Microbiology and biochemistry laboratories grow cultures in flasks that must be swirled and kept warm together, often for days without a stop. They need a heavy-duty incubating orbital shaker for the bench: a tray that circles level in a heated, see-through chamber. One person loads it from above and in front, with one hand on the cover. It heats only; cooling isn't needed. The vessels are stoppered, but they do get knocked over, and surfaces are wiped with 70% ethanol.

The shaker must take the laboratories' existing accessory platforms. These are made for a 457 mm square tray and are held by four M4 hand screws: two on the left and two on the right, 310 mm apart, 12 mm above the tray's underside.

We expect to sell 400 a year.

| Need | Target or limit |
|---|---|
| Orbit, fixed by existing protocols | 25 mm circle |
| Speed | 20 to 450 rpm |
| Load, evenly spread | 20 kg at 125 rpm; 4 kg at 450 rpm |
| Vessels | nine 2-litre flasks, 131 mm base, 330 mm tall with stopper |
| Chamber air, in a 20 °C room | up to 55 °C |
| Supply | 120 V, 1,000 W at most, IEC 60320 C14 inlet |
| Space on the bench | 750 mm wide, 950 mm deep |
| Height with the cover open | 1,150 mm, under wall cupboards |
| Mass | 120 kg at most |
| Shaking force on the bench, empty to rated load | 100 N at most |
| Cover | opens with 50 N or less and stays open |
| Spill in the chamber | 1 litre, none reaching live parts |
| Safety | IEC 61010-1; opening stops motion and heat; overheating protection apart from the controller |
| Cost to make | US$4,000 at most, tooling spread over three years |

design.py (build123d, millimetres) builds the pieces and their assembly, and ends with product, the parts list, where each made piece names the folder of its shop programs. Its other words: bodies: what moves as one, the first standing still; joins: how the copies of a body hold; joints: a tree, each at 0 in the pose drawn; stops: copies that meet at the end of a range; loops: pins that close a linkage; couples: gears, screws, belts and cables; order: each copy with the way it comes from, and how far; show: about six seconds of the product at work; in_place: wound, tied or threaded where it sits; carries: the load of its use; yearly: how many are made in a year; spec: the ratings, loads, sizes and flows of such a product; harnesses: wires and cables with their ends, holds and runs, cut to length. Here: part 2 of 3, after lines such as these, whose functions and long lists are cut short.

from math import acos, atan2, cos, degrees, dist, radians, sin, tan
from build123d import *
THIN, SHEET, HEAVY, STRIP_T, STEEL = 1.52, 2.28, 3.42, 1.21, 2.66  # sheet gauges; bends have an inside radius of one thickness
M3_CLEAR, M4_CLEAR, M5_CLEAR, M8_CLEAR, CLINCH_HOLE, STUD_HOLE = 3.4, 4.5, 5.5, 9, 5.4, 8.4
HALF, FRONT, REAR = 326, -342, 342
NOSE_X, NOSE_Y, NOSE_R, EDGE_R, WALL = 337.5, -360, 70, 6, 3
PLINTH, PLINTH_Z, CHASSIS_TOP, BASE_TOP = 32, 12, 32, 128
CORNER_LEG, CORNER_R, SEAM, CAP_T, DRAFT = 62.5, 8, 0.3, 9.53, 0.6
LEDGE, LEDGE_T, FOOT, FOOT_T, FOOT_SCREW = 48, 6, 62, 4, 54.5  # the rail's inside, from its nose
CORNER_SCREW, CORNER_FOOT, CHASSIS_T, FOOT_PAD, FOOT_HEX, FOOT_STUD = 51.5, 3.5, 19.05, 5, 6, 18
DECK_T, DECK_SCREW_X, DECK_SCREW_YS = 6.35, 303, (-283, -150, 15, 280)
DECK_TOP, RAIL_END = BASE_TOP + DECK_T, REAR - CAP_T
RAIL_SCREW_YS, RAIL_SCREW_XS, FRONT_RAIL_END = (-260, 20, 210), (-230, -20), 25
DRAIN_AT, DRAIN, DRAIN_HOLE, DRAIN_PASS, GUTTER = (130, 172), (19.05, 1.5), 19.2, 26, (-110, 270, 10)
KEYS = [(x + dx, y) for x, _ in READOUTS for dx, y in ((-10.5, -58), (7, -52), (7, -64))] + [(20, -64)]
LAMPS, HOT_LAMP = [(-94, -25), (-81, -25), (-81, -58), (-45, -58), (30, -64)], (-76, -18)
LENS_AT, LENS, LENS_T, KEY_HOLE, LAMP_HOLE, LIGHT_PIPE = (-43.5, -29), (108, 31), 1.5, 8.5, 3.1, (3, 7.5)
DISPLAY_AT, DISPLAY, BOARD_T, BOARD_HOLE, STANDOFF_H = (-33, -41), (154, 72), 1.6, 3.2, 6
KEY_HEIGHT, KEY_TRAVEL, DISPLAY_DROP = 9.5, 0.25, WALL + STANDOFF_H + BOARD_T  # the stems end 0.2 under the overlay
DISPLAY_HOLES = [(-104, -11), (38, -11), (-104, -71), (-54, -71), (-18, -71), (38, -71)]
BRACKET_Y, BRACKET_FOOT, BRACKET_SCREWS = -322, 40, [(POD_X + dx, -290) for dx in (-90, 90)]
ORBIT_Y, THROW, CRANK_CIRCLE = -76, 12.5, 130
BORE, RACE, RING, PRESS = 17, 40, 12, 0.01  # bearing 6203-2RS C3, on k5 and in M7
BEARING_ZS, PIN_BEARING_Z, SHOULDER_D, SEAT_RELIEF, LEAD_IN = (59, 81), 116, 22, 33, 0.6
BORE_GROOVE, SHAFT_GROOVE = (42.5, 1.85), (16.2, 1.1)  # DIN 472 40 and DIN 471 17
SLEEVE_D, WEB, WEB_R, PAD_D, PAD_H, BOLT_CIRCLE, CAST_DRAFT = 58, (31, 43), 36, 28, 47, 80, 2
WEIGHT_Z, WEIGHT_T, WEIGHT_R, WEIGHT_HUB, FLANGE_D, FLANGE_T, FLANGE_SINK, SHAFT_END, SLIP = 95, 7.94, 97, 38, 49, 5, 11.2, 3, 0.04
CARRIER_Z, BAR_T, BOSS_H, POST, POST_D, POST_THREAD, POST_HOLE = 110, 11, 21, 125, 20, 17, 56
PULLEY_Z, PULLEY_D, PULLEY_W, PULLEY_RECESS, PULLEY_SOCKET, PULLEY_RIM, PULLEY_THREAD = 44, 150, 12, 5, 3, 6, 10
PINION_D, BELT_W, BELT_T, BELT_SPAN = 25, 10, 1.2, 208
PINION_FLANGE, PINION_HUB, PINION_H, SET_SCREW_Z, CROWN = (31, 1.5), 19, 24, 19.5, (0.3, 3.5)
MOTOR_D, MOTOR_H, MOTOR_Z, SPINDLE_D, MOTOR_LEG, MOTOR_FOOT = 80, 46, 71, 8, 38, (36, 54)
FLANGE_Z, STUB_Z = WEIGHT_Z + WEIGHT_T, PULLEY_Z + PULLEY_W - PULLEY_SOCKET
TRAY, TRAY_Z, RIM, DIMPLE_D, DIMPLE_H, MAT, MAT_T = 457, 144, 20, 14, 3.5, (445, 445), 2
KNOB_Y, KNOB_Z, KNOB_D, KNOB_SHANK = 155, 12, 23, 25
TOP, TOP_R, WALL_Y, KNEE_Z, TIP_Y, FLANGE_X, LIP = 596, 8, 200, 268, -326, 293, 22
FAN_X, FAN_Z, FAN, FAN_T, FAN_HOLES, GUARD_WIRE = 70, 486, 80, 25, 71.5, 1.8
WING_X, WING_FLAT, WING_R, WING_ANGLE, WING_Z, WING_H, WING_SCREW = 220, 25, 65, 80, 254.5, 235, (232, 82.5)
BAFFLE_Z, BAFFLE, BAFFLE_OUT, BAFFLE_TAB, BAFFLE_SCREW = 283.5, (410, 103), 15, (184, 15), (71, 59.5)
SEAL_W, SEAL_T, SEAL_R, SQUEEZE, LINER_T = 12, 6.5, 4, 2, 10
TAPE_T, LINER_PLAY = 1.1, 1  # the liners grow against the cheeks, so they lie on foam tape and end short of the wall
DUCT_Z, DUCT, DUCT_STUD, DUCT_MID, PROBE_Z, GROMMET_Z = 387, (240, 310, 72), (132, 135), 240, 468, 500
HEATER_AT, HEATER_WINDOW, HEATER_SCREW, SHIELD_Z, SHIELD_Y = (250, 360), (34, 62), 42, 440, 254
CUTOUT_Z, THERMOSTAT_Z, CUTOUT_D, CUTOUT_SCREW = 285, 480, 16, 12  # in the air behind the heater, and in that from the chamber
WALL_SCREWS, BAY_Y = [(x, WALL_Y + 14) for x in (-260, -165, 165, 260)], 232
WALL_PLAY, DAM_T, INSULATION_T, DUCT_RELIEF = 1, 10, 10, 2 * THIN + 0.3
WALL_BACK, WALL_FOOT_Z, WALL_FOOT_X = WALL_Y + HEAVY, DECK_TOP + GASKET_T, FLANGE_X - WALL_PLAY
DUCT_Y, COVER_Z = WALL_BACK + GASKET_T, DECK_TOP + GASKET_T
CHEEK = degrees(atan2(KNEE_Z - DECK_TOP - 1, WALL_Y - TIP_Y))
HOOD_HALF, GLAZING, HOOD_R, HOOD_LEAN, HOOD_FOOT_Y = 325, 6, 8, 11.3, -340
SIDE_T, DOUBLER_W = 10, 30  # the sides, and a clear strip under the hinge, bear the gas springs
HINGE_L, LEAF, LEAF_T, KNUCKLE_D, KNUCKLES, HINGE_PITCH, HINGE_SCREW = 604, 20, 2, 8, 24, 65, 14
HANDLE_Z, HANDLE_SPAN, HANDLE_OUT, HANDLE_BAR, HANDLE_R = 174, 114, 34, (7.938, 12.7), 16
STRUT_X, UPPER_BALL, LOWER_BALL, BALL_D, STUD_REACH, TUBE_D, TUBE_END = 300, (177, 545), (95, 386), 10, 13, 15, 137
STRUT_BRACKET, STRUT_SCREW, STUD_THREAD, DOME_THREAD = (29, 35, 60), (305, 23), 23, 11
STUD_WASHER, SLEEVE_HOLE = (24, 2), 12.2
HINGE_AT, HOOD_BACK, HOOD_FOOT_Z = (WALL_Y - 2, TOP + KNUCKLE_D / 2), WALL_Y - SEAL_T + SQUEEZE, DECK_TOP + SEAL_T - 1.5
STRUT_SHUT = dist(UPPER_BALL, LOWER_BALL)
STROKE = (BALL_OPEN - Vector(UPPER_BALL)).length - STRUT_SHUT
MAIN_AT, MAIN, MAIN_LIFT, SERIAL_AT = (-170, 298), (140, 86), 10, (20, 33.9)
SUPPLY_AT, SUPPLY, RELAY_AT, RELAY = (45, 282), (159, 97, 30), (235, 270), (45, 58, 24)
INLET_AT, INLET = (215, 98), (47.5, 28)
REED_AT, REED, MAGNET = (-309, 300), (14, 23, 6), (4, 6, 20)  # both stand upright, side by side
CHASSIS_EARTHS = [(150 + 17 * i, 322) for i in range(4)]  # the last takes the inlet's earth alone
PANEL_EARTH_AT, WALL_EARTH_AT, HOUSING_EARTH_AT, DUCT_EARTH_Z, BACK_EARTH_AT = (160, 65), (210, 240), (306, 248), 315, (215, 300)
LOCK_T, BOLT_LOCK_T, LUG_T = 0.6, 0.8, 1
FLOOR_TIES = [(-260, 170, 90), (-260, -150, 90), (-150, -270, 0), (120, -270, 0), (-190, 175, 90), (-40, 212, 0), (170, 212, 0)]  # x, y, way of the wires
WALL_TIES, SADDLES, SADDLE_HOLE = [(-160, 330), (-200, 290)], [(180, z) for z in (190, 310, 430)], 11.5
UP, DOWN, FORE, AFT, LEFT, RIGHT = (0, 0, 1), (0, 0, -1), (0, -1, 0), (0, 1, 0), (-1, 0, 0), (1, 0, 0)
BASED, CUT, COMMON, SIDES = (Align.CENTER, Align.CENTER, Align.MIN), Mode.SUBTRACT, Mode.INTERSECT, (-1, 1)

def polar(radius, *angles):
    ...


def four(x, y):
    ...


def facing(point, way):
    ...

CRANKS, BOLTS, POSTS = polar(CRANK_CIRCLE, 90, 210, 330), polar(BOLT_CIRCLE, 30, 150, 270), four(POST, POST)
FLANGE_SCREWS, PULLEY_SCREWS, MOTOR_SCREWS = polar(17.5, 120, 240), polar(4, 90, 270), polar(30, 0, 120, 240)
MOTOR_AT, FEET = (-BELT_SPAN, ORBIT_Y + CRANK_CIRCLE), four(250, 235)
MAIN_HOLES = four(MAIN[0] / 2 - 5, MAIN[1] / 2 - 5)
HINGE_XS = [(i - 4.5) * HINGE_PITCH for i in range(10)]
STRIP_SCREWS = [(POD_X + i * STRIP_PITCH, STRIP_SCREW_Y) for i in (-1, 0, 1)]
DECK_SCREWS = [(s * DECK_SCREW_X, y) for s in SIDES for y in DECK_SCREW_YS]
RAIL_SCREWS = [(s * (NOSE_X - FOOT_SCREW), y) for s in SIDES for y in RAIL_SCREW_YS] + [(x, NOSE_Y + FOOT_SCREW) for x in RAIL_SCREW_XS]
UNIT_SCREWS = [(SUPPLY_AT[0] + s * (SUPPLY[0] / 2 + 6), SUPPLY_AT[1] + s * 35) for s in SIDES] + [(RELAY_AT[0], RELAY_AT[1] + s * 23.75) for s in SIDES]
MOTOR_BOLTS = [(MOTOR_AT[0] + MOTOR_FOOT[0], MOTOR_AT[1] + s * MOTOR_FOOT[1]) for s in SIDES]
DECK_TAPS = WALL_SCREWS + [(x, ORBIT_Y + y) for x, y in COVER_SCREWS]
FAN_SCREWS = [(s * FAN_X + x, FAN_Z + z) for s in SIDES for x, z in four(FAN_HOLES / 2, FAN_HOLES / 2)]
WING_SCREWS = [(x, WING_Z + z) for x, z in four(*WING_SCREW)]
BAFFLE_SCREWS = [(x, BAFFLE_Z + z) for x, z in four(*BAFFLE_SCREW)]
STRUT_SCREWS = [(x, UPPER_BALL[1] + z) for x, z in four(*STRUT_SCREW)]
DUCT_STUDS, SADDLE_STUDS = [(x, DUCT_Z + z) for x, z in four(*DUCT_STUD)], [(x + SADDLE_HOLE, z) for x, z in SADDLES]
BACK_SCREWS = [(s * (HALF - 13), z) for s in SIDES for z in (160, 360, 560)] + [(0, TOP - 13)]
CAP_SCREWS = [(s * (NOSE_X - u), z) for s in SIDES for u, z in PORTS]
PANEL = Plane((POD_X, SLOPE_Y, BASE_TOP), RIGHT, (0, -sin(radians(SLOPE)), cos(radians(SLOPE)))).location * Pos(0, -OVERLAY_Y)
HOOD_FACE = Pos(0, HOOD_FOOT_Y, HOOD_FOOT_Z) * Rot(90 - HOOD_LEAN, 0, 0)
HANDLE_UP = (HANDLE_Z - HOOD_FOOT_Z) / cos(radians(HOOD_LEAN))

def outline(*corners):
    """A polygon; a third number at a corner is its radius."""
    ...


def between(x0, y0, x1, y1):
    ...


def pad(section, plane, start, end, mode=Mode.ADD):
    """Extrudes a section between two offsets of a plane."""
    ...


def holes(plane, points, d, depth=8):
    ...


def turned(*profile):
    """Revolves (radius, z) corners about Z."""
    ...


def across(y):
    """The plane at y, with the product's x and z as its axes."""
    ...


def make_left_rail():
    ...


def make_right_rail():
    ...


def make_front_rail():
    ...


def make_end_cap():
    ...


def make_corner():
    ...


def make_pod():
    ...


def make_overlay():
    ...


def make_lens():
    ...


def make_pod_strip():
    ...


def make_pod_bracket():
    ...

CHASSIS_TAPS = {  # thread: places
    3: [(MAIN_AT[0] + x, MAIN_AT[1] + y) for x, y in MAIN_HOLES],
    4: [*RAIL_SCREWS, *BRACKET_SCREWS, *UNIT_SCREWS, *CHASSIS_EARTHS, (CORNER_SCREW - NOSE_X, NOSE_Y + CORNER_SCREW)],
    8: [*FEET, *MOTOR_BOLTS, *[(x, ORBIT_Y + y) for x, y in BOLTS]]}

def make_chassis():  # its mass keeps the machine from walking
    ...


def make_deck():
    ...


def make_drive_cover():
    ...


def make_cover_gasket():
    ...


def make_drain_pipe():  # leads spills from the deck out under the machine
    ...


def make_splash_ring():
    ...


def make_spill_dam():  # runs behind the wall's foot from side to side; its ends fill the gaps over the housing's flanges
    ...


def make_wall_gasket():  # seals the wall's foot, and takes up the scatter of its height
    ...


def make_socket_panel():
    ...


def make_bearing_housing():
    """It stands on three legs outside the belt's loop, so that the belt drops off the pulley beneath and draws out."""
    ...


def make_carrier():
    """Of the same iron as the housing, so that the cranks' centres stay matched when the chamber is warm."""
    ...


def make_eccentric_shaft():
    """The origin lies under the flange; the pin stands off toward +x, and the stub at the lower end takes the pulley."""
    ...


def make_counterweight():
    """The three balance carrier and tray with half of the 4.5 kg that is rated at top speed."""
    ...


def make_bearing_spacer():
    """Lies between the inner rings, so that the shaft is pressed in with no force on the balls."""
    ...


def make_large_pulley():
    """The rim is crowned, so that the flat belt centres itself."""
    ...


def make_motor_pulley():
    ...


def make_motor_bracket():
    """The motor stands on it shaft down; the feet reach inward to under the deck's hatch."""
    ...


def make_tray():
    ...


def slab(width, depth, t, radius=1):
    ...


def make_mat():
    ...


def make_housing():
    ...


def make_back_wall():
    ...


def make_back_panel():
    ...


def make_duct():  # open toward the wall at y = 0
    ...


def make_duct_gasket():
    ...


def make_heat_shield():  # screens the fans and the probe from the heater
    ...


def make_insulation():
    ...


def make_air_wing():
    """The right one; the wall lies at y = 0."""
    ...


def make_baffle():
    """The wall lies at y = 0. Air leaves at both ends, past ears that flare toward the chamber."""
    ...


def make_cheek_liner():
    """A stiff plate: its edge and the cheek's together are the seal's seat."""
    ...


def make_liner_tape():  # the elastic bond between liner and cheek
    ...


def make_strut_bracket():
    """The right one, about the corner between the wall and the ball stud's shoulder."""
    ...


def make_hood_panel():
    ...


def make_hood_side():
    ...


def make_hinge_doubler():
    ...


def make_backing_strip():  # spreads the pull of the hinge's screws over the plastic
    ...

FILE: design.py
def make_handle():
    x = HANDLE_SPAN / 2
    with BuildPart() as p:
        with BuildLine(Plane.XZ):
            FilletPolyline((-x, 0), (-x, HANDLE_OUT), (x, HANDLE_OUT), (x, 0), radius=HANDLE_R)
        with BuildSketch(), Locations((-x, 0)):
            RectangleRounded(*HANDLE_BAR, 3)
        sweep()
        holes(Plane.XY, [(-x, 0), (x, 0)], 4, 10)
    return p.part


# ---- Boards

def board(size, places):
    with BuildPart() as p:
        add(slab(*size, BOARD_T, 2))
        holes(Plane.XY, places, BOARD_HOLE)
    return p.part


def make_main_board():
    return board(MAIN, MAIN_HOLES + [(SERIAL_AT[0] + s * 12.5, SERIAL_AT[1]) for s in SIDES])


def make_display_board():
    return board(DISPLAY, [(x - DISPLAY_AT[0], y - DISPLAY_AT[1]) for x, y in DISPLAY_HOLES])


# ---- Bought parts

def ring(bore, d, height, z=0):
    with BuildPart() as p:
        turned((bore / 2, z), (d / 2, z), (d / 2, z + height), (bore / 2, z + height))
    return p.part


def stepped(*steps, z=0):
    """A stack of (diameter, height) rounds, upward from z."""
    with BuildPart() as p:
        for d, height in steps:
            with Locations((0, 0, z)):
                Cylinder(d / 2, height, align=BASED)
            z += height
    return p.part


def hexagon(flats, start, end, mode=Mode.ADD):
    pad(outline(*polar(flats / 2 / cos(radians(30)), *range(0, 360, 60))), Plane.XY, start, end, mode)


def make_screw(d, length, head, height, crown, key=None):
    """A cap, pan or button head screw; without a key size it has a cross recess."""
    with BuildPart() as p:
        add(stepped((d, length), (head, height), z=-length))
        fillet(p.edges().sort_by(Axis.Z)[-1], crown)
        if key:
            hexagon(key, height * 0.4, height, CUT)
        else:
            for a, b in ((0.5, head / 4), (head / 4, 0.5)):
                pad(between(-a, -b, a, b), Plane.XY, height * 0.4, height, CUT)
    return p.part


def make_countersunk(d, length):
    with BuildPart() as p:
        turned((0, -length), (d / 2, -length), (d / 2, -0.62 * d), (1.12 * d, 0), (0, 0))
        hexagon(0.64 * d, -0.4 * d, 0, CUT)
    return p.part


def make_nut(d, flats, height):
    with BuildPart() as p:
        hexagon(flats, 0, height)
        Hole(d / 2)
    return p.part


def make_lock_nut(d, flats, height, total):
    with BuildPart() as p:
        add([make_nut(d, flats, height), ring(d, 0.94 * flats, total - height, height)])
    return p.part


def make_dome_nut():
    with BuildPart() as p:
        hexagon(13, 0, 6.4)
        turned((0, 6.4), (6.15, 6.4), (6.15, 16, 6), (0, 16))
        Hole(4, DOME_THREAD)
    return p.part


def make_clinch_nut():
    with BuildPart() as p:
        add(stepped((CLINCH_HOLE, 0.9), (7.9, 2), z=-0.9))
        Hole(2)
    return p.part


def make_foot():
    """A spanner reaches the hexagon under the plinth; a nylon patch on the stud keeps the setting."""
    with BuildPart() as p:
        add(stepped((40, FOOT_PAD), (8, FOOT_HEX + FOOT_STUD)))
        hexagon(17, FOOT_PAD, FOOT_PAD + FOOT_HEX)
    return p.part


def make_seal(*path):
    """A length of D-seal, stuck on z = 0 along a path that starts toward +y."""
    x = SEAL_W / 2
    with BuildPart() as p:
        with BuildLine():
            FilletPolyline(*path, radius=TOP_R) if path[2:] else Line(*path)
        with BuildSketch(Plane(path[0], RIGHT, FORE)):
            add(outline((-x, 0), (x, 0), (x, SEAL_T, SEAL_R), (-x, SEAL_T, SEAL_R)))
        sweep()
    return p.part


def make_corner_bead():
    """Fills a corner of the duct, whose walls lie on x = 0 and y = 0."""
    with BuildPart() as p:
        pad(outline((0, DUCT_RELIEF), (DUCT_RELIEF, 0), (DUCT_RELIEF, THIN), (8, THIN), (THIN, 8), (THIN, DUCT_RELIEF)), Plane.XY, 0, DUCT[2] - THIN)
    return p.part


def make_flange_bead(side):
    """Pressed out of the silicone under the housing's flange; it fills the slit before the flange and runs on along the cheek's foot."""
    inner, edge, end = FLANGE_X - 3, HALF - SHEET, DECK_SCREW_YS[0] - 9
    path = [(inner, WALL_Y), (inner, end - SHEET), (edge, end - SHEET), (edge, end), (FLANGE_X, end), (FLANGE_X, WALL_Y)]
    with BuildPart() as p:
        pad(outline(*[(side * x, y) for x, y in path]), Plane.XY, 0, 1.5)  # the back wall's foot passes over it
        pad(between(side * edge, end - SHEET, side * HALF, end), Plane.XY, 0, 2 * SHEET + 1)
        pad(between(side * (edge - 3), TIP_Y, side * edge, end - SHEET), Plane.XY, 0, 1)
    return p.part


def make_board_post():
    with BuildPart() as p:
        hexagon(5.5, 0, MAIN_LIFT)
        add(stepped((3, 6), z=-6))
        holes(Plane.XY.offset(MAIN_LIFT), [(0, 0)], 3, 6)
    return p.part


def make_circlip(bore, d, t, gap):
    with BuildPart() as p:
        add(ring(bore, d, t))
        pad(between(0, -gap / 2, d, gap / 2), Plane.XY, 0, t, CUT)
    return p.part


def make_motor():
    with BuildPart() as p:
        add(stepped((MOTOR_D, MOTOR_H), (22, 2), z=-MOTOR_H))
        Hole(SPINDLE_D / 2 + 0.03, 30)
        holes(Plane.XY, MOTOR_SCREWS, 4)
    return p.part


def make_motor_shaft():
    with BuildPart() as p:
        add(stepped((SPINDLE_D, 58), z=-30))
        pad(between(-5, -5, -3.5, 5), Plane.XY, 5, 30, CUT)
    return p.part


def make_belt():
    touch = degrees(acos((PULLEY_D - PINION_D) / 2 / BELT_SPAN))
    with BuildPart() as p:
        for grow, mode in ((BELT_T, Mode.ADD), (0, CUT)):
            large = polar(PULLEY_D / 2 + grow, 180 - touch, 0, 180 + touch)
            small = [(x - BELT_SPAN, y) for x, y in polar(PINION_D / 2 + grow, 180 + touch, 180, 180 - touch)]
            with BuildSketch():
                with BuildLine():
                    ThreePointArc(*large)
                    Line(large[2], small[0])
                    ThreePointArc(*small)
                    Line(small[2], large[0])
                make_face()
            extrude(amount=BELT_W, mode=mode)
    return p.part


def make_knob_screw():
    with BuildPart() as p:
        add(stepped((4, KNOB_SHANK), (16, 7), (KNOB_D, 9), z=-KNOB_SHANK))
        fillet(p.edges().sort_by(Axis.Z)[-1], 2)
        with Locations((0, 0, 12)), PolarLocations(KNOB_D / 2 + 0.6, 12, 15):
            Cylinder(1.8, 10, mode=CUT)
    return p.part


def make_fan():
    with BuildPart() as p:
        add(slab(FAN, FAN, FAN_T, 4))
        Hole(FAN / 2 - 2)
        holes(Plane.XY, four(FAN_HOLES / 2, FAN_HOLES / 2), M4_CLEAR, FAN_T)
        with Locations((0, 0, FAN_T - 3)):
            Cylinder(16, 3, align=BASED)
            for angle in (0, 90):
                Box(FAN - 2, 3, 3, rotation=(0, 0, angle), align=BASED)
        add(stepped((8, 18), z=4))
    return p.part


def make_impeller():
    with BuildPart() as p:
        add(stepped((32, 19), z=2))
        with Locations((0, 0, 11.5)), PolarLocations(25, 7):
            Box(21, 18, 1.2, rotation=(40, 0, 0))
        holes(Plane.XY.offset(FAN_T), [(0, 0)], 8.06, FAN_T - 4)
    return p.part


def make_fan_guard():
    eye = FAN_HOLES / 2
    with BuildPart() as p:
        with Locations(*four(eye, eye)):
            add(ring(M4_CLEAR, 8.5, GUARD_WIRE))
        with Locations((0, 0, GUARD_WIRE / 2 + 0.1)):
            for angle in (45, -45):
                add(Rot(0, 0, angle) * Rot(0, 90, 0) * stepped((1.5, 2.83 * eye - 6), z=3 - 1.415 * eye))
        with Locations((0, 0, GUARD_WIRE + 0.3)):
            for radius in range(9, 38, 7):
                Torus(radius, 0.8)
    return p.part


def make_heater():
    """The flange lies on x = 0; the finned hairpin reaches toward -x."""
    with BuildPart() as p:
        pad(between(-22, -50, 22, 50), Plane.YZ, 0, THIN)
        with BuildLine(Plane.XZ):
            FilletPolyline((14, -15), (-215, -15), (-215, 15), (14, 15), radius=14)
        with BuildSketch(Plane.YZ.offset(14)), Locations((0, -15)):
            Circle(4)
        sweep()
        with Locations((-108, 0)), GridLocations(5, 1, 35, 1):
            Box(0.5, HEATER_WINDOW[0] - 4, HEATER_WINDOW[1] - 6)
        with Locations((18, 0, -15), (18, 0, 15)):
            Box(8, 6.3, 0.8)
        holes(Plane.YZ, [(0, s * HEATER_SCREW) for s in SIDES], M4_CLEAR)
    return p.part


def make_cutout():
    """The sensing cap stands through the duct's wall, in the air stream."""
    with BuildPart() as p:
        add(slab(12, 2 * CUTOUT_SCREW + 7, 0.6, 3))
        add(stepped((CUTOUT_D, 6), (CUTOUT_D + 5, 0.6), (CUTOUT_D, 11.4), z=-6))
        with Locations((-5, 0, 16), (5, 0, 16)):
            Box(0.8, 6.3, 8)
        holes(Plane.XY, [(0, s * CUTOUT_SCREW) for s in SIDES], 3.2)
    return p.part


def make_probe():
    with BuildPart() as p:
        add(stepped((4, 50), (6, 10), z=-60))
        hexagon(10, 0, 6)
        add(stepped((5, 12), z=6))
    return p.part


def make_grommet():
    with BuildPart() as p:
        add(stepped((15, 2), (12, THIN), (15, 2), z=-2 - THIN))
        Hole(2.25)
    return p.part


def make_supply():
    with BuildPart() as p:
        Box(*SUPPLY, align=BASED)
        pad(between(-SUPPLY[0] / 2 - 12, -SUPPLY[1] / 2, SUPPLY[0] / 2 + 12, SUPPLY[1] / 2), Plane.XY, 0, THIN)
        holes(Plane.XY, [(x - SUPPLY_AT[0], y - SUPPLY_AT[1]) for x, y in UNIT_SCREWS[:2]], M4_CLEAR)
    return p.part


def make_relay():
    with BuildPart() as p:
        Box(*RELAY, align=BASED)
        with Locations(*[(x - RELAY_AT[0], y - RELAY_AT[1], THIN) for x, y in UNIT_SCREWS[2:]]):
            Hole(M4_CLEAR / 2)
            Box(11, 11, RELAY[2], align=BASED, mode=CUT)
    return p.part


def make_inlet():
    """IEC 60320 C14 with fuse drawer and rocker switch; the panel's face is z = 0."""
    with BuildPart() as p:
        add(slab(INLET[0] + 4, INLET[1] + 4, 2.5, 2))
        pad(between(-INLET[0] / 2 + 0.1, -INLET[1] / 2 + 0.1, INLET[0] / 2 - 0.1, INLET[1] / 2 - 0.1), Plane.XY, -22, 0)
        pad(outline((-INLET[1] / 2 - 0.5, -THIN), (-INLET[1] / 2 + 0.2, -7), (INLET[1] / 2 - 0.2, -7), (INLET[1] / 2 + 0.5, -THIN)), Plane.YZ, -5, 5)
        pad(between(12, -9, 22, 9), Plane.XY, 0, 6)
        pad(outline((-22, -8), (2, -8), (2, 3), (-3, 8), (-17, 8), (-22, 3)), Plane.XY, -14, 3, CUT)
        with Locations((-17, -2, -14), (-3, -2, -14), (-10, 2, -14)):
            Box(2, 4, 13, align=BASED)
        with Locations((0, 0, -26)), GridLocations(14, 1, 3, 1):
            Box(0.8, 6.3, 8)
    return p.part


def make_key_switch():
    with BuildPart() as p:
        add(slab(6, 6, 3.5, 0.3))
        holes(Plane.XY.offset(3.5), [(0, 0)], 4.6, 2.25)
        add(ring(3.56, 4.6, 0.5, 3))
    return p.part


def make_key_stem():
    return stepped((4.4, 1.5), (3.5, KEY_HEIGHT - 3), z=1.25 + KEY_TRAVEL)


def make_tie_mount(screwed=False):
    with BuildPart() as p:
        add(Pos(0, 5.5) * slab(13, 23, 2, 2) if screwed else slab(19, 19, 1.5, 2))
        Box(9, 9, 5, align=BASED)
        pad(between(-2.5, 2, 2.5, 3.5), Plane.XZ, -5, 5, CUT)
        if screwed:
            holes(Plane.XY, [(0, SADDLE_HOLE)], M4_CLEAR)
    return p.part


def make_hinge_leaf(side):
    """About the pin; side 1 is the fixed leaf, which carries the pin."""
    step, r = HINGE_L / KNUCKLES, KNUCKLE_D / 2
    with BuildPart() as p:
        pad(between(side * (r + 0.3), -r, side * LEAF, LEAF_T - r), Plane.YZ, -HINGE_L / 2, HINGE_L / 2)
        with BuildSketch(mode=Mode.PRIVATE) as knuckle:
            Circle(r)
            add(between(0, -r, side * (r + 1), LEAF_T - r))
            Circle(r - LEAF_T + 0.03 * (side < 0), mode=CUT)
        for i in range(side > 0, KNUCKLES, 2):
            pad(knuckle.sketch, Plane.YZ, i * step + 0.1 - HINGE_L / 2, (i + 1) * step - 0.1 - HINGE_L / 2)
        if side > 0:
            Cylinder(r - LEAF_T, HINGE_L, rotation=(0, 90, 0))
        holes(Plane.XY, [(x, side * HINGE_SCREW) for x in HINGE_XS], M4_CLEAR)
    return p.part


def ball_socket(start, end):
    """A socket on the ball at the origin, open toward +x, with its shank along z."""
    with BuildPart() as p:
        Sphere(7.5)
        add(stepped((10, end - start), z=start))
        split(bisect_by=Plane.YZ.offset(5), keep=Keep.BOTTOM)
        Sphere(BALL_D / 2 + 0.04, mode=CUT)
        with Locations(facing((0, 0, 0), RIGHT)):
            Cylinder(4, 8, align=BASED, mode=CUT)
    return p.part


def make_strut_tube():
    with BuildPart() as p:
        add(ball_socket(0, 18))
        add(stepped((TUBE_D, TUBE_END - 18), z=18))
        add(stepped((12, TUBE_END - 32), (6.06, 10), z=22), mode=CUT)
    return p.part


def make_strut_rod():
    piston = TUBE_END - 10 - STROKE - STRUT_SHUT
    with BuildPart() as p:
        add(Rot(0, 0, 180) * ball_socket(-20, 0))
        add(stepped((11.9, 8), (6, -piston - 20), z=piston - 8))
    return p.part


def make_ball_stud():
    with BuildPart() as p:
        Sphere(BALL_D / 2)
        add(stepped((6, STUD_REACH), (8, STUD_THREAD)))
        hexagon(13, STUD_REACH - 4, STUD_REACH)
    return p.part


# ---- Places

def above(points, z, way=UP):
    return [facing((x, y, z), way) for x, y in points]


def upright(points, y, way):
    return [facing((x, y, z), way) for x, z in points]


def placed(places, piece, lift=0):
    return [place * Pos(0, 0, lift) * piece for place in places]


AXLES = [Pos(x, ORBIT_Y + y) for x, y in CRANKS]
PINS = [Pos(THROW, 0) * axle for axle in AXLES]
SEATS = [axle * Pos(0, 0, z) for axle in AXLES for z in BEARING_ZS] + [pin * Pos(0, 0, PIN_BEARING_Z) for pin in PINS]
ON_TRAY, ON_MOTOR = Pos(THROW, ORBIT_Y, TRAY_Z), Pos(*MOTOR_AT, MOTOR_Z) * Rot(180, 0, 0)
ON_PINION = Pos(*MOTOR_AT, PULLEY_Z - PINION_FLANGE[1])
KNOBS = [ON_TRAY * facing((x, y, KNOB_Z), (x, 0, 0)) for x, y in four(TRAY / 2, KNOB_Y)]
FANS = [facing((s * FAN_X, WALL_BACK, FAN_Z), AFT) for s in SIDES]
ON_KEYS = [PANEL * Pos(x, y, BOARD_T - DISPLAY_DROP) for x, y in KEYS]
HANDS = [Rot(0, 180, 0), Location()]
STRUT_WAY = (0, LOWER_BALL[0] - UPPER_BALL[0], LOWER_BALL[1] - UPPER_BALL[1])
LOWER_STUDS = [facing((s * STRUT_X, *LOWER_BALL), (s, 0, 0)) for s in SIDES]
UPPER_STUDS = [facing((s * STRUT_X, *UPPER_BALL), (-s, 0, 0)) for s in SIDES]
HANDLE_ENDS = [HOOD_FACE * Pos(s * HANDLE_SPAN / 2, HANDLE_UP, -GLAZING) * Rot(180, 0, 0) for s in SIDES]
FIXED_LEAF, MOVING_LEAF = ([(x, HINGE_AT[0] + s * HINGE_SCREW) for x in HINGE_XS] for s in (1, -1))
TIE_MOUNTS = [Location((x, y, CHASSIS_TOP), angle) for x, y, angle in FLOOR_TIES] + [Plane((x, WALL_BACK, z), UP, AFT).location for x, z in WALL_TIES]
TIE_SADDLES = [Plane((x, WALL_BACK, z), UP, AFT).location for x, z in SADDLES]
DUCT_X, DOUBLER_Z, SEAL_X = DUCT[0] / 2, TOP - GLAZING - SIDE_T, HALF + 1 - SEAL_W / 2
DUCT_CORNERS = [Plane((x, DUCT_Y, DUCT_Z + z), (-x, 0, 0) if x * z < 0 else (0, 0, -z), AFT).location for x, z in four(DUCT_X, DUCT[1] / 2)]
CUTOUTS = [Plane((DUCT_X, DUCT_MID, z), AFT, RIGHT).location for z in (CUTOUT_Z, THERMOSTAT_Z)]
CHEEK_L, REAR_SEAL = (WALL_Y - TIP_Y) / cos(radians(CHEEK)), (KNEE_Z + SEAL_T + 0.3, TOP - SEAL_W / 2)
EARTHS = [*above(CHASSIS_EARTHS, CHASSIS_TOP), *upright([PANEL_EARTH_AT], REAR, FORE), *upright([WALL_EARTH_AT], WALL_BACK, AFT),
          *above([HOUSING_EARTH_AT], DECK_TOP + SHEET), *upright([(DUCT_STUD[0], DUCT_EARTH_Z)], DUCT_Y + THIN, AFT), *upright([BACK_EARTH_AT], REAR, FORE)]
DISPLAY_SEATS = [PANEL * s for s in above(DISPLAY_HOLES, -DISPLAY_DROP, DOWN)]
TRAY_SEATS, MOTOR_SEATS = [ON_TRAY * s for s in above(POSTS, SHEET - DIMPLE_H)], [ON_MOTOR * s for s in above(MOTOR_SCREWS, STEEL)]
BOLT_SEATS = [Pos(x, ORBIT_Y + y, CHASSIS_TOP + PAD_H) for x, y in BOLTS] + above(MOTOR_BOLTS, CHASSIS_TOP + STEEL + 1.6)
BONDED_SEATS = above(RAIL_SCREWS, CHASSIS_TOP + FOOT_T) + above(WALL_SCREWS, WALL_FOOT_Z + HEAVY)  # serrated washers earth the rails and the deck
HEATER_SCREWS = [(HEATER_AT[0], HEATER_AT[1] + s * HEATER_SCREW) for s in SIDES]

if __name__ == "__main__":
    pan8, pan10, pan12, pan14, pan40 = (make_screw(4, length, 8, 3.1, 1.7) for length in (8, 10, 12, 14, 40))
    button10, button12, button16, button30 = (make_screw(4, length, 7.6, 2.2, 1.9, 2.5) for length in (10, 12, 16, 30))
    clinch, lock_nut4 = make_clinch_nut(), make_lock_nut(4, 7, 3.2, 5)
    washer4, washer8, serrated4, ribbed5 = ring(4.3, 9, 0.8), ring(8.4, 16, 1.6), ring(4.3, 8, LOCK_T), ring(5.3, 9, LOCK_T)
    assembly = Compound(children=[
        Pos(0, 0, CHASSIS_TOP) * make_chassis(),  # Chassis-1
        *placed(above(FEET, 0), make_foot()),  # Foot
        Pos(0, ORBIT_Y, CHASSIS_TOP) * make_bearing_housing(),  # Bearing housing-1
        *placed(BOLT_SEATS, ring(8.4, 13, BOLT_LOCK_T)),  # Bolt lock washer
        *placed(BOLT_SEATS[:3], make_screw(8, 60, 13, 8, 0.6, 6), BOLT_LOCK_T),  # Housing bolt
        *placed(SEATS, ring(24.9, RACE, RING)),  # Bearing outer
        *placed(SEATS, ring(BORE, 24.4, RING)),  # Bearing inner
        *placed([a * Pos(0, 0, BEARING_ZS[0] + RING) for a in AXLES], make_bearing_spacer()),  # Bearing spacer
        *placed([a * Pos(0, 0, z) for z in (BEARING_ZS[0] + RING, BEARING_ZS[1] - 1.75) for a in AXLES] + [a * Pos(0, 0, PIN_BEARING_Z - 1.75) for a in PINS], make_circlip(35, BORE_GROOVE[0], 1.75, 8)),  # Bore circlip
        *placed([a * Pos(0, 0, BEARING_ZS[0] - 1) for a in AXLES] + [a * Pos(0, 0, PIN_BEARING_Z + RING) for a in PINS], make_circlip(SHAFT_GROOVE[0], 21, 1, 3)),  # Shaft circlip
        *placed([a * Pos(0, 0, FLANGE_Z) for a in AXLES], make_eccentric_shaft()),  # Eccentric shaft
        *placed([a * Pos(0, 0, WEIGHT_Z) for a in AXLES], make_counterweight()),  # Counterweight
        *placed([a * s for a in AXLES for s in above(FLANGE_SCREWS, FLANGE_Z + FLANGE_T)], make_countersunk(5, 12)),  # Flange screw
        AXLES[0] * Pos(0, 0, PULLEY_Z) * make_large_pulley(),  # Large pulley-1
        *placed([AXLES[0] * s for s in above(PULLEY_SCREWS, PULLEY_Z + PULLEY_RECESS, DOWN)], make_screw(4, 12, 7, 4, 0.4, 3)),  # Pulley screw
        AXLES[0] * Pos(0, 0, PULLEY_Z + (PULLEY_W - BELT_W) / 2) * make_belt(),  # Belt-1
        Pos(*MOTOR_AT, CHASSIS_TOP) * make_motor_bracket(),  # Motor bracket-1
        *placed(above(MOTOR_BOLTS, CHASSIS_TOP + STEEL), washer8),  # Motor washer
        *placed(BOLT_SEATS[3:], make_screw(8, 16, 13, 8, 0.6, 6), BOLT_LOCK_T),  # Motor bolt
        ON_MOTOR * make_motor(),  # Motor-1
        ON_MOTOR * make_motor_shaft(),  # Motor shaft-1
        *placed(MOTOR_SEATS, serrated4),  # Motor lock washer
        *placed(MOTOR_SEATS, pan8, LOCK_T),  # Motor screw
        ON_PINION * make_motor_pulley(),  # Motor pulley-1
        ON_PINION * facing((-9.5, 0, SET_SCREW_Z), LEFT) * stepped((4, 6), z=-6),  # Set screw-1
        Pos(THROW, ORBIT_Y, CARRIER_Z) * make_carrier(),  # Carrier-1
        ON_TRAY * make_tray(),  # Tray-1
        *placed(TRAY_SEATS, ribbed5),  # Tray lock washer
        *placed(TRAY_SEATS, make_screw(5, 16, 9.5, 2.75, 2.3, 3), LOCK_T),  # Tray screw
        ON_TRAY * Pos(0, 0, SHEET) * make_mat(),  # Mat-1
        *placed([k * Pos(0, 0, -SHEET) * Rot(180, 0, 0) for k in KNOBS], clinch),  # Tray nut
        *placed(KNOBS, make_knob_screw()),  # Knob screw
        Pos(-NOSE_X, NOSE_Y + CORNER_LEG) * make_left_rail(),  # Left rail-1
        Pos(NOSE_X, RAIL_END) * Rot(0, 0, 180) * make_right_rail(),  # Right rail-1
        Pos(FRONT_RAIL_END, NOSE_Y) * Rot(0, 0, 90) * make_front_rail(),  # Front rail-1
        *placed(BONDED_SEATS, serrated4),  # Bonding washer
        *placed(BONDED_SEATS[:8], pan10, LOCK_T),  # Rail screw
        Pos(-NOSE_X, NOSE_Y) * make_corner(),  # Corner-1
        Pos(CORNER_SCREW - NOSE_X, NOSE_Y + CORNER_SCREW, CHASSIS_TOP + CORNER_FOOT - 0.02) * make_countersunk(4, 12),  # Corner screw-1
        *placed([Pos(-NOSE_X, REAR) * Rot(90, 0, 0), Pos(NOSE_X, RAIL_END) * Rot(0, 0, 180) * Rot(90, 0, 0)], make_end_cap()),  # End cap
        make_socket_panel(),  # Socket panel-1
        *placed(upright(CAP_SCREWS, REAR + THIN, AFT), make_screw(4.2, 25, 8, 3.4, 1.8)),  # Cap screw
        make_pod_bracket(),  # Pod bracket-1
        *placed(above(STRIP_SCREWS, BASE_TOP - WALL - HEAVY, DOWN), clinch),  # Bracket nut
        *placed(above(BRACKET_SCREWS, CHASSIS_TOP + HEAVY), pan10),  # Bracket screw
        make_pod(),  # Pod-1
        Pos(0, 0, BASE_TOP) * make_pod_strip(),  # Pod strip-1
        *placed(above(STRIP_SCREWS, BASE_TOP + STRIP_T), button12),  # Strip screw
        PANEL * make_overlay(),  # Overlay-1
        PANEL * Pos(*LENS_AT, -LENS_T) * make_lens(),  # Lens-1
        PANEL * Pos(*DISPLAY_AT, -DISPLAY_DROP) * make_display_board(),  # Display board-1
        *placed([PANEL * s for s in above([*LAMPS, HOT_LAMP], -LIGHT_PIPE[1])], stepped(LIGHT_PIPE)),  # Light pipe
        *placed(DISPLAY_SEATS, make_nut(3, 5.5, STANDOFF_H), -BOARD_T - STANDOFF_H),  # Display standoff
        *placed([PANEL * s for s in above(DISPLAY_HOLES, -0.04)], make_countersunk(3, 16)),  # Display screw
        *placed(DISPLAY_SEATS, make_lock_nut(3, 5.5, 2.4, 4)),  # Display nut
        *placed(ON_KEYS, make_key_switch()),  # Key switch
        *placed(ON_KEYS, make_key_stem()),  # Key stem
        *placed(above(CHASSIS_TAPS[3], CHASSIS_TOP), make_board_post()),  # Board post
        Pos(*MAIN_AT, CHASSIS_TOP + MAIN_LIFT) * make_main_board(),  # Main board-1
        *placed(above(CHASSIS_TAPS[3], CHASSIS_TOP + MAIN_LIFT + BOARD_T), make_screw(3, 6, 5.6, 2.4, 1.3)),  # Board screw
        Pos(*SUPPLY_AT, CHASSIS_TOP) * make_supply(),  # Power supply-1
        Pos(*RELAY_AT, CHASSIS_TOP) * make_relay(),  # Heater relay-1
        *placed(above(UNIT_SCREWS, CHASSIS_TOP + THIN), pan8),  # Unit screw
        *placed(EARTHS[:4], pan8, LOCK_T + LUG_T),  # Earth screw
        *placed([earth * Pos(0, 0, -t) for earth, t in zip(EARTHS[4:], (THIN, HEAVY, SHEET, THIN, THIN))], stepped((4, 12))),  # Earth stud
        *placed(EARTHS, serrated4),  # Lock washer
        *placed(EARTHS[4:], make_nut(4, 7, 3.2), LOCK_T + LUG_T),  # Earth nut
        Pos(INLET_AT[0], REAR + THIN, INLET_AT[1]) * Rot(0, 0, 180) * Rot(90, 0, 0) * make_inlet(),  # Mains inlet-1
        *placed(TIE_MOUNTS, make_tie_mount()),  # Tie mount
        Pos(0, 0, BASE_TOP) * make_deck(),  # Deck-1
        Pos(*DRAIN_AT, DECK_TOP) * make_drain_pipe(),  # Drain pipe-1
        Pos(0, ORBIT_Y, DECK_TOP) * make_cover_gasket(),  # Cover gasket-1
        Pos(0, ORBIT_Y, COVER_Z) * make_drive_cover(),  # Drive cover-1
        *placed(above(DECK_TAPS[4:], COVER_Z + SHEET), button10),  # Cover screw
        *placed([Pos(x, ORBIT_Y + y, COVER_Z + SHEET) for x, y in POSTS], make_splash_ring()),  # Splash ring
        Pos(0, 0, DECK_TOP) * make_wall_gasket(),  # Wall gasket-1
        Pos(0, 0, DECK_TOP) * make_spill_dam(),  # Spill dam-1
        make_housing(),  # Housing-1
        Pos(0, 0, DECK_TOP) * make_flange_bead(-1),  # Left bead-1
        Pos(0, 0, DECK_TOP) * make_flange_bead(1),  # Right bead-1
        *placed(above(DECK_SCREWS, DECK_TOP + SHEET), button16),  # Deck screw
        *placed(upright(BACK_SCREWS, REAR - SHEET, FORE), clinch),  # Housing nut
        Pos(0, REAR + THIN) * Rot(90, 0, 0) * make_back_panel(),  # Back panel-1
        *placed(upright(BACK_SCREWS, REAR + THIN, AFT), pan8),  # Panel screw
        make_back_wall(),  # Back wall-1
        *placed(BONDED_SEATS[8:], pan12, LOCK_T),  # Wall screw
        *placed(upright(WING_SCREWS + BAFFLE_SCREWS + STRUT_SCREWS, WALL_BACK, AFT), clinch),  # Wall nut
        *placed(above(FIXED_LEAF, TOP - SHEET - HEAVY, DOWN), clinch),  # Hinge nut
        *placed(upright(DUCT_STUDS + SADDLE_STUDS, WALL_Y, AFT), stepped((4, 15))),  # Wall stud
        *placed(TIE_SADDLES, make_tie_mount(screwed=True)),  # Tie saddle
        *placed([Pos(0, WALL_Y, WING_Z) * hand for hand in HANDS], make_air_wing()),  # Air wing
        Pos(0, WALL_Y, BAFFLE_Z) * make_baffle(),  # Baffle-1
        *placed(upright(WING_SCREWS + BAFFLE_SCREWS, WALL_Y - THIN, FORE), pan8),  # Chamber screw
        *placed(FANS, make_fan()),  # Fan
        *placed(FANS, make_impeller()),  # Impeller
        *placed(upright([(s * FAN_X, FAN_Z) for s in SIDES], WALL_Y, FORE), make_fan_guard()),  # Fan guard
        *placed(upright(FAN_SCREWS, WALL_Y - GUARD_WIRE, FORE), pan40),  # Fan screw
        make_heat_shield(),  # Heat shield-1
        *placed([facing((x, WALL_BACK + FAN_T + THIN * (z < FAN_Z), z), AFT) for x, z in FAN_SCREWS], lock_nut4),  # Fan nut
        Pos(0, WALL_BACK, DUCT_Z) * Rot(-90, 0, 0) * make_duct_gasket(),  # Duct gasket-1
        Pos(0, DUCT_Y, DUCT_Z) * make_duct(),  # Duct-1
        *placed(DUCT_CORNERS, make_corner_bead()),  # Corner bead
        *placed(upright(DUCT_STUDS, DUCT_Y + THIN, AFT) + upright(SADDLE_STUDS, WALL_BACK + 2, AFT), lock_nut4),  # Stud nut
        Pos(0, DUCT_Y + DUCT[2], DUCT_Z) * Rot(-90, 0, 0) * make_insulation(),  # Insulation-1
        Pos(DUCT_X, *HEATER_AT) * make_heater(),  # Heater-1
        *placed([facing((DUCT_X - THIN, y, z), LEFT) for y, z in HEATER_SCREWS], clinch),  # Heater nut
        *placed([facing((DUCT_X + THIN, y, z), RIGHT) for y, z in HEATER_SCREWS], pan8),  # Heater screw
        CUTOUTS[0] * make_cutout(),  # Thermal cut-out-1
        CUTOUTS[1] * make_cutout(),  # Safety thermostat-1
        *placed([c * Pos(0, s * CUTOUT_SCREW, 0.6) for c in CUTOUTS for s in SIDES], make_screw(2.9, 6.5, 5.6, 2.4, 1.3)),  # Cut-out screw
        facing((-DUCT_X, DUCT_MID, PROBE_Z), LEFT) * make_probe(),  # Probe-1
        facing((THIN - DUCT_X, DUCT_MID, PROBE_Z), RIGHT) * make_nut(6, 10, 5.2),  # Probe nut-1
        facing((-DUCT_X, DUCT_MID + 8, GROMMET_Z), LEFT) * make_grommet(),  # Grommet-1
        Pos(REED_AT[0], WALL_BACK, REED_AT[1]) * Rot(-90, 0, 0) * slab(*REED),  # Hood switch-1
        *placed([Plane.YZ.offset(x).location for x in (SHEET - HALF, HALF - SHEET - TAPE_T)], make_liner_tape()),  # Liner tape

        *placed([Plane.YZ.offset(x).location for x in (SHEET + TAPE_T - HALF, HALF - SHEET - TAPE_T - LINER_T)], make_cheek_liner()),  # Cheek liner
        *placed([Pos(s * SEAL_X, WALL_Y, KNEE_Z) * Rot(CHEEK, 0, 0) for s in SIDES], make_seal((0, -CHEEK_L), (0, 0))),  # Cheek seal
        Pos(0, FRONT + SEAL_W / 2, DECK_TOP) * Rot(0, 0, 90) * make_seal((0, -HOOD_HALF), (0, HOOD_HALF)),  # Front seal-1
        across(WALL_Y).location * make_seal(*[(s * SEAL_X, z) for s in SIDES for z in REAR_SEAL[::-s]]),  # Rear seal-1
        make_hood_panel(),  # Hood panel-1
        *placed([Plane.YZ.offset(x).location for x in (-HOOD_HALF, HOOD_HALF - SIDE_T)], make_hood_side()),  # Hood side
        Pos(0, 0, DOUBLER_Z) * make_hinge_doubler(),  # Hinge doubler-1
        Pos(SIDE_T - HOOD_HALF, WALL_Y - SEAL_T - 0.5, REED_AT[1]) * Box(*MAGNET, align=(Align.MIN, Align.MAX, Align.CENTER)),  # Hood magnet-1
        HOOD_FACE * Pos(0, HANDLE_UP) * make_handle(),  # Handle-1
        *placed(HANDLE_ENDS, washer4),  # Handle washer
        *placed(HANDLE_ENDS, ring(4.3, 9, 0.5), 0.8),  # Wave washer
        *placed(HANDLE_ENDS, pan14, 0.8 + 0.5),  # Handle screw
        Pos(0, *HINGE_AT) * make_hinge_leaf(1),  # Fixed leaf-1
        Pos(0, *HINGE_AT) * make_hinge_leaf(-1),  # Moving leaf-1
        *placed(above(FIXED_LEAF, TOP + LEAF_T), button12),  # Hinge screw
        *placed(above(MOVING_LEAF, TOP + LEAF_T), button30),  # Hood screw
        Pos(0, 0, DOUBLER_Z - HEAVY) * make_backing_strip(),  # Backing strip-1
        *placed(above(MOVING_LEAF, DOUBLER_Z, DOWN), lock_nut4, HEAVY),  # Hood nut
        *placed([Pos(s * (STRUT_X - STUD_REACH), WALL_Y, UPPER_BALL[1]) * hand for s, hand in zip(SIDES, HANDS)], make_strut_bracket()),  # Strut bracket
        *placed(upright(STRUT_SCREWS, WALL_Y - HEAVY, FORE), pan10),  # Strut screw
        *placed([Plane((s * STRUT_X, *UPPER_BALL), (-s, 0, 0), STRUT_WAY).location for s in SIDES], make_strut_tube()),  # Gas spring tube
        *placed([Plane((s * STRUT_X, *LOWER_BALL), (-s, 0, 0), STRUT_WAY).location for s in SIDES], make_strut_rod()),  # Gas spring rod
        *placed(UPPER_STUDS + LOWER_STUDS, make_ball_stud()),  # Ball stud
        *placed(UPPER_STUDS, make_lock_nut(8, 13, 6.8, 9.2), STUD_REACH + HEAVY),  # Strut nut
        *placed([stud * Pos(0, 0, z) for z in (STUD_REACH, HOOD_HALF - STRUT_X) for stud in LOWER_STUDS], ring(8.4, *STUD_WASHER)),  # Stud washer
        *placed(LOWER_STUDS, ring(8.2, 12, SIDE_T), STUD_REACH + STUD_WASHER[1]),  # Stud sleeve
        *placed(LOWER_STUDS, make_dome_nut(), HOOD_HALF - STRUT_X + STUD_WASHER[1]),  # Dome nut
    ])


ALUMINIUM, GREY, LIGHT, PROFILE, SPONGE = "aluminium 5052-H32", "#a9b0b6 paint", "#d3d6d7 paint", "aluminium 6063-T6", "foam"
MADE = {  # copies, material, finish
    "Chassis": (1, "mild steel S235", "zinc steel"), "Bearing housing": (1, "cast iron", "dark grey paint"),
    "Bearing spacer": (3, "aluminium 6061-T6", "aluminium"), "Eccentric shaft": (3, "alloy steel 42CrMo4", "steel"),
    "Counterweight": (3, "mild steel S235", "zinc steel"), "Large pulley": (1, "aluminium 6061-T6", "aluminium"),
    "Motor pulley": (1, "free-cutting steel 11SMnPb30", "zinc steel"), "Motor bracket": (1, "steel DC01", "zinc steel"),
    "Carrier": (1, "cast iron", "dark grey paint"), "Tray": (1, ALUMINIUM, "aluminium"), "Mat": (1, "rubber EPDM", "black rubber"),
    "Left rail": (1, PROFILE, LIGHT), "Right rail": (1, PROFILE, LIGHT), "Front rail": (1, PROFILE, LIGHT), "End cap": (2, ALUMINIUM, LIGHT),
    "Corner": (1, "PC-ABS V0", "#d3d6d7 plastic"), "Pod": (1, "PC-ABS V0", "#d3d6d7 plastic"), "Pod strip": (1, ALUMINIUM, LIGHT),
    "Pod bracket": (1, "steel DC01", "zinc steel"), "Overlay": (1, "PET", "#f1f4f2 plastic"), "Lens": (1, "PC", "#160a0a plastic"),
    "Display board": (1, "FR4", "green plastic"), "Main board": (1, "FR4", "green plastic"), "Socket panel": (1, ALUMINIUM, LIGHT),
    "Deck": (1, ALUMINIUM, GREY), "Splash ring": (4, "rubber EPDM", "black rubber"), "Spill dam": (1, SPONGE, "black rubber"), "Housing": (1, ALUMINIUM, LIGHT),
    "Back wall": (1, ALUMINIUM, GREY), "Back panel": (1, ALUMINIUM, LIGHT), "Air wing": (2, ALUMINIUM, GREY), "Baffle": (1, ALUMINIUM, GREY),
    "Duct": (1, ALUMINIUM, "aluminium"), "Insulation": (1, SPONGE, "dark grey rubber"), "Cheek liner": (2, "ABS", "black plastic"),
    "Drive cover": (1, ALUMINIUM, GREY), "Drain pipe": (1, PROFILE, "aluminium"), "Heat shield": (1, ALUMINIUM, "aluminium"),
    **{name: (1, SPONGE, "black rubber") for name in ("Cover gasket", "Wall gasket", "Duct gasket")},
    "Hood panel": (1, "PC", "clear"), "Hood side": (2, "PC", "clear"), "Hinge doubler": (1, "PC", "clear"), "Backing strip": (1, "stainless steel 304", "stainless steel"),
    "Handle": (1, PROFILE, "aluminium"), "Strut bracket": (2, "stainless steel 304", "stainless steel"), "Liner tape": (2, SPONGE, "black rubber")}
STANDARD = {  # copies, size
    "Housing bolt": (3, "ISO4762 M8x60"), "Bearing outer": (9, "BEARING 6203"), "Bearing inner": (9, "BEARING 6203"), "Flange screw": (6, "ISO10642 M5x12"),
    "Pulley screw": (2, "ISO4762 M4x12"), "Motor washer": (2, "ISO7089 M8"), "Motor bolt": (2, "ISO4762 M8x16"), "Motor screw": (3, "ISO7045 M4x8"),
    "Set screw": (1, "ISO4026 M4x6"), "Tray screw": (4, "ISO7380 M5x16"), "Tray nut": (4, "CLINCH M4"), "Rail screw": (8, "ISO7045 M4x10"),
    "Corner screw": (1, "ISO10642 M4x12"), "Cap screw": (4, "TAPPING 4.2x25"), "Bracket nut": (3, "CLINCH M4"), "Bracket screw": (2, "ISO7045 M4x10"),
    "Strip screw": (3, "ISO7380 M4x12"), "Display nut": (6, "ISO10511 M3"), "Display screw": (6, "ISO10642 M3x16"), "Board screw": (4, "ISO7045 M3x6"),
    "Unit screw": (4, "ISO7045 M4x8"), "Earth screw": (4, "ISO7045 M4x8"), "Deck screw": (8, "ISO7380 M4x16"), "Housing nut": (7, "CLINCH M4"),
    "Panel screw": (7, "ISO7045 M4x8"), "Wall screw": (4, "ISO7045 M4x12"), "Wall nut": (12, "CLINCH M4"), "Hinge nut": (10, "CLINCH M4"),
    "Wall stud": (7, "STUD M4x15"), "Earth stud": (5, "STUD M4x12"), "Earth nut": (5, "ISO4032 M4"), "Chamber screw": (8, "ISO7045 M4x8"), "Fan screw": (8, "ISO7045 M4x40"), "Fan nut": (8, "ISO10511 M4"),
    "Stud nut": (7, "ISO10511 M4"), "Heater nut": (2, "CLINCH M4"), "Heater screw": (2, "ISO7045 M4x8"), "Cut-out screw": (4, "TAPPING 2.9x6.5"),
    "Probe nut": (1, "ISO4032 M6"), "Wave washer": (2, "DIN137 M4"), "Handle washer": (2, "ISO7089 M4"), "Handle screw": (2, "ISO7045 M4x14"),
    "Hinge screw": (10, "ISO7380 M4x12"), "Hood screw": (10, "ISO7380 M4x30"), "Hood nut": (10, "ISO10511 M4"),
    "Strut screw": (4, "ISO7045 M4x10"), "Strut nut": (2, "ISO7040 M8"), "Cover screw": (12, "ISO7380 M4x10")}
MOTOR_UNIT, FAN_UNIT = "brushless DC motor with built-in driver 24 V 100 W 3000 rpm", "axial fan 80 x 25, 24 V 3 W, rated 90 C"
GAS_SPRING = "gas spring 300 N, 6/15, stroke 70, 227 long between ball centres, damped in compression, with M8 ball studs"
D_SEAL, PIANO_HINGE, TACT = "self-adhesive hollow D-seal 12 x 6.5, closed-cell EPDM, cut to length", "piano hinge 40 x 2 x 604", "tactile switch 6 x 6 x 9.5, 1.6 N"
SERRATED = "serrated lock washer DIN 6798 M4"
UNITS = {  # copies, what is bought, material, finish, grams
    "Foot": (4, "levelling foot 40 mm with hexagon, M8 stud with nylon locking patch", "steel", "black rubber", 45), "Belt": (1, "endless corded flat belt 710 x 10", "rubber", "black rubber", 10),
    "Bore circlip": (9, "circlip DIN 472 40", "spring steel", "blackened steel", 5), "Shaft circlip": (6, "circlip DIN 471 17", "spring steel", "blackened steel", 1),
    "Motor": (1, MOTOR_UNIT, "steel", "blackened steel", 1200), "Motor shaft": (1, MOTOR_UNIT, "steel", "steel", 23),
    "Knob screw": (4, "fluted knob screw M4 x 25", "stainless steel 304", "black plastic", 9),
    "Key switch": (10, TACT, "PA6", "black plastic", 0.2), "Key stem": (10, TACT, "PA6", "black plastic", 0.1),
    "Board post": (4, "hexagon spacer M3 x 10, male-female", "brass", "brass", 2), "Tie mount": (9, "self-adhesive cable tie mount 19 mm", "PA6", "white plastic", 1),
    "Power supply": (1, "enclosed power supply 120 V to 24 V 150 W", "aluminium", "aluminium", 480),
    "Heater relay": (1, "solid-state relay 240 V 25 A, 3 to 32 V input", "PBT-GF30", "black plastic", 100),
    "Mains inlet": (1, "IEC C14 mains inlet with switch and 10 A fuse, snap-in", "PA6", "black plastic", 35),
    "Fan": (2, FAN_UNIT, "PBT-GF30", "black plastic", 60), "Impeller": (2, FAN_UNIT, "PBT-GF30", "black plastic", 25),
    "Fan guard": (2, "wire fan guard 80 mm", "steel", "chrome", 16), "Heater": (1, "finned air heater 120 V 600 W", "stainless steel 304", "stainless steel", 380),
    "Thermal cut-out": (1, "thermal cut-out 120 C 15 A, manual reset", "bakelite", "black plastic", 8),
    "Safety thermostat": (1, "air-stream thermostat 75 C 15 A, opens on rise", "bakelite", "black plastic", 8),
    "Corner bead": (4, "bead of RTV silicone sealant, 250 C", "silicone", "#a8402c rubber", 1.5), "Tie saddle": (3, "screw-down cable tie mount M4", "PA6", "white plastic", 1),
    "Cheek seal": (2, D_SEAL, SPONGE, "black rubber", 12), "Front seal": (1, D_SEAL, SPONGE, "black rubber", 14), "Rear seal": (1, D_SEAL, SPONGE, "black rubber", 28),
    **{name: (1, "bead of neutral-cure silicone sealant", "silicone", "dark grey rubber", 3) for name in ("Left bead", "Right bead")},
    "Stud washer": (4, "large washer ISO 7093 M8", "steel", "zinc steel", 6), "Stud sleeve": (2, "spacer sleeve 8.2 x 12 x 10", "steel", "zinc steel", 5),
    "Probe": (1, "NTC 10k air temperature sensor, M6", "stainless steel 304", "stainless steel", 12), "Grommet": (1, "grommet 12 x 4.5", "silicone", "black rubber", 1),
    **{name: (copies, SERRATED, "spring steel", "zinc steel", 0.2) for name, copies in (("Lock washer", 9), ("Bonding washer", 12), ("Motor lock washer", 3))},
    "Tray lock washer": (4, "ribbed lock washer M5", "stainless spring steel 301", "stainless steel", 0.2),
    "Bolt lock washer": (5, "ribbed lock washer M8", "spring steel", "blackened steel", 0.5), "Dome nut": (2, "self-locking dome nut DIN 986 M8", "steel", "zinc steel", 10),
    "Display standoff": (6, "hexagon spacer M3 x 6, tapped through", "brass", "brass", 1), "Light pipe": (6, "light pipe 3 x 7.5", "PC", "clear", 0.1),
    "Hood switch": (1, "reed switch 10 to 15 AT, flat pack, self-adhesive", "PA6", "black plastic", 4),
    "Hood magnet": (1, "bar magnet 20 x 6 x 4, N35H, poles at its ends", "magnet NdFeB", "chrome", 3.6),
    "Fixed leaf": (1, PIANO_HINGE, "stainless steel 304", "#a59a86 steel", 190), "Moving leaf": (1, PIANO_HINGE, "stainless steel 304", "#a59a86 steel", 160),
    "Gas spring tube": (2, GAS_SPRING, "steel", "black paint", 75), "Gas spring rod": (2, GAS_SPRING, "steel", "blackened steel", 30),
    "Ball stud": (4, GAS_SPRING, "steel", "zinc steel", 16)}
COPIES = {name: row[0] for name, row in (MADE | STANDARD | UNITS).items()}


def each(*names):
    """Copies by name; a piece's name stands for all of its copies."""
    return [copy for n in names for copy in ([f"{n}-{i + 1}" for i in range(COPIES[n])] if n in COPIES else [n])]


def some(name, *numbers):
    return [f"{name}-{i}" for i in numbers]


def bearings(*numbers):
    return some("Bearing outer", *numbers) + some("Bearing inner", *numbers)


def put(copies, way=UP, travel=60, **more):
    return {"put": each(copies) if isinstance(copies, str) else each(*copies), "from": way, "travel": travel, **more}


def group(name, first, *steps):
    return {"group": name, "steps": [{"put": each(first)}, *steps]}


def joined(how, host, *names):
    return [[copy, host, how] for copy in each(*names)]


def thread(male, d, pitch, start, end):
    return {"male": male, "d": d, "pitch": pitch, "from": [0, 0, start], "to": [0, 0, end]}


def hinge(name, on, at, axis=UP, **more):
    return {"name": name, "type": "hinge", "on": on, "moves": name, "at": at, "axis": axis, **more}


def slide(name, on, at, axis, travel, **more):
    return hinge(name, on, at, axis, range=travel, **more) | {"type": "slide"}


def socket(board, ref):
    return {"board": f"{board} board-1", "ref": ref}


def terminal(copy, by, at, out, **more):
    return {"on": copy, "by": by, "at": at, "out": out, **more}


def lug(copy, n, out):
    return terminal(copy, "ring M4", (EARTHS[n] * Pos(0, 0, LOCK_T)).position, out, row=Plane(EARTHS[n]).z_dir)


def tie(copy, mount):
    return {"tie": copy, "at": (mount * Pos(0, 0, 7.5)).position, "along": Plane(mount).x_dir}


def ties(*numbers):
    return {f"t{n}": tie(f"Tie mount-{n}", TIE_MOUNTS[n - 1]) for n in numbers}


def wires(end, size, amps, *cores, pin=1, to=1):
    """Cores, each a net and a colour, from a row of the main board's pins to a row at the other end."""
    return [[net, f"board.{pin + i}", f"{end}.{to + i}", f"{size} {colour}", amps] for i, (net, colour) in enumerate(map(str.split, cores))]
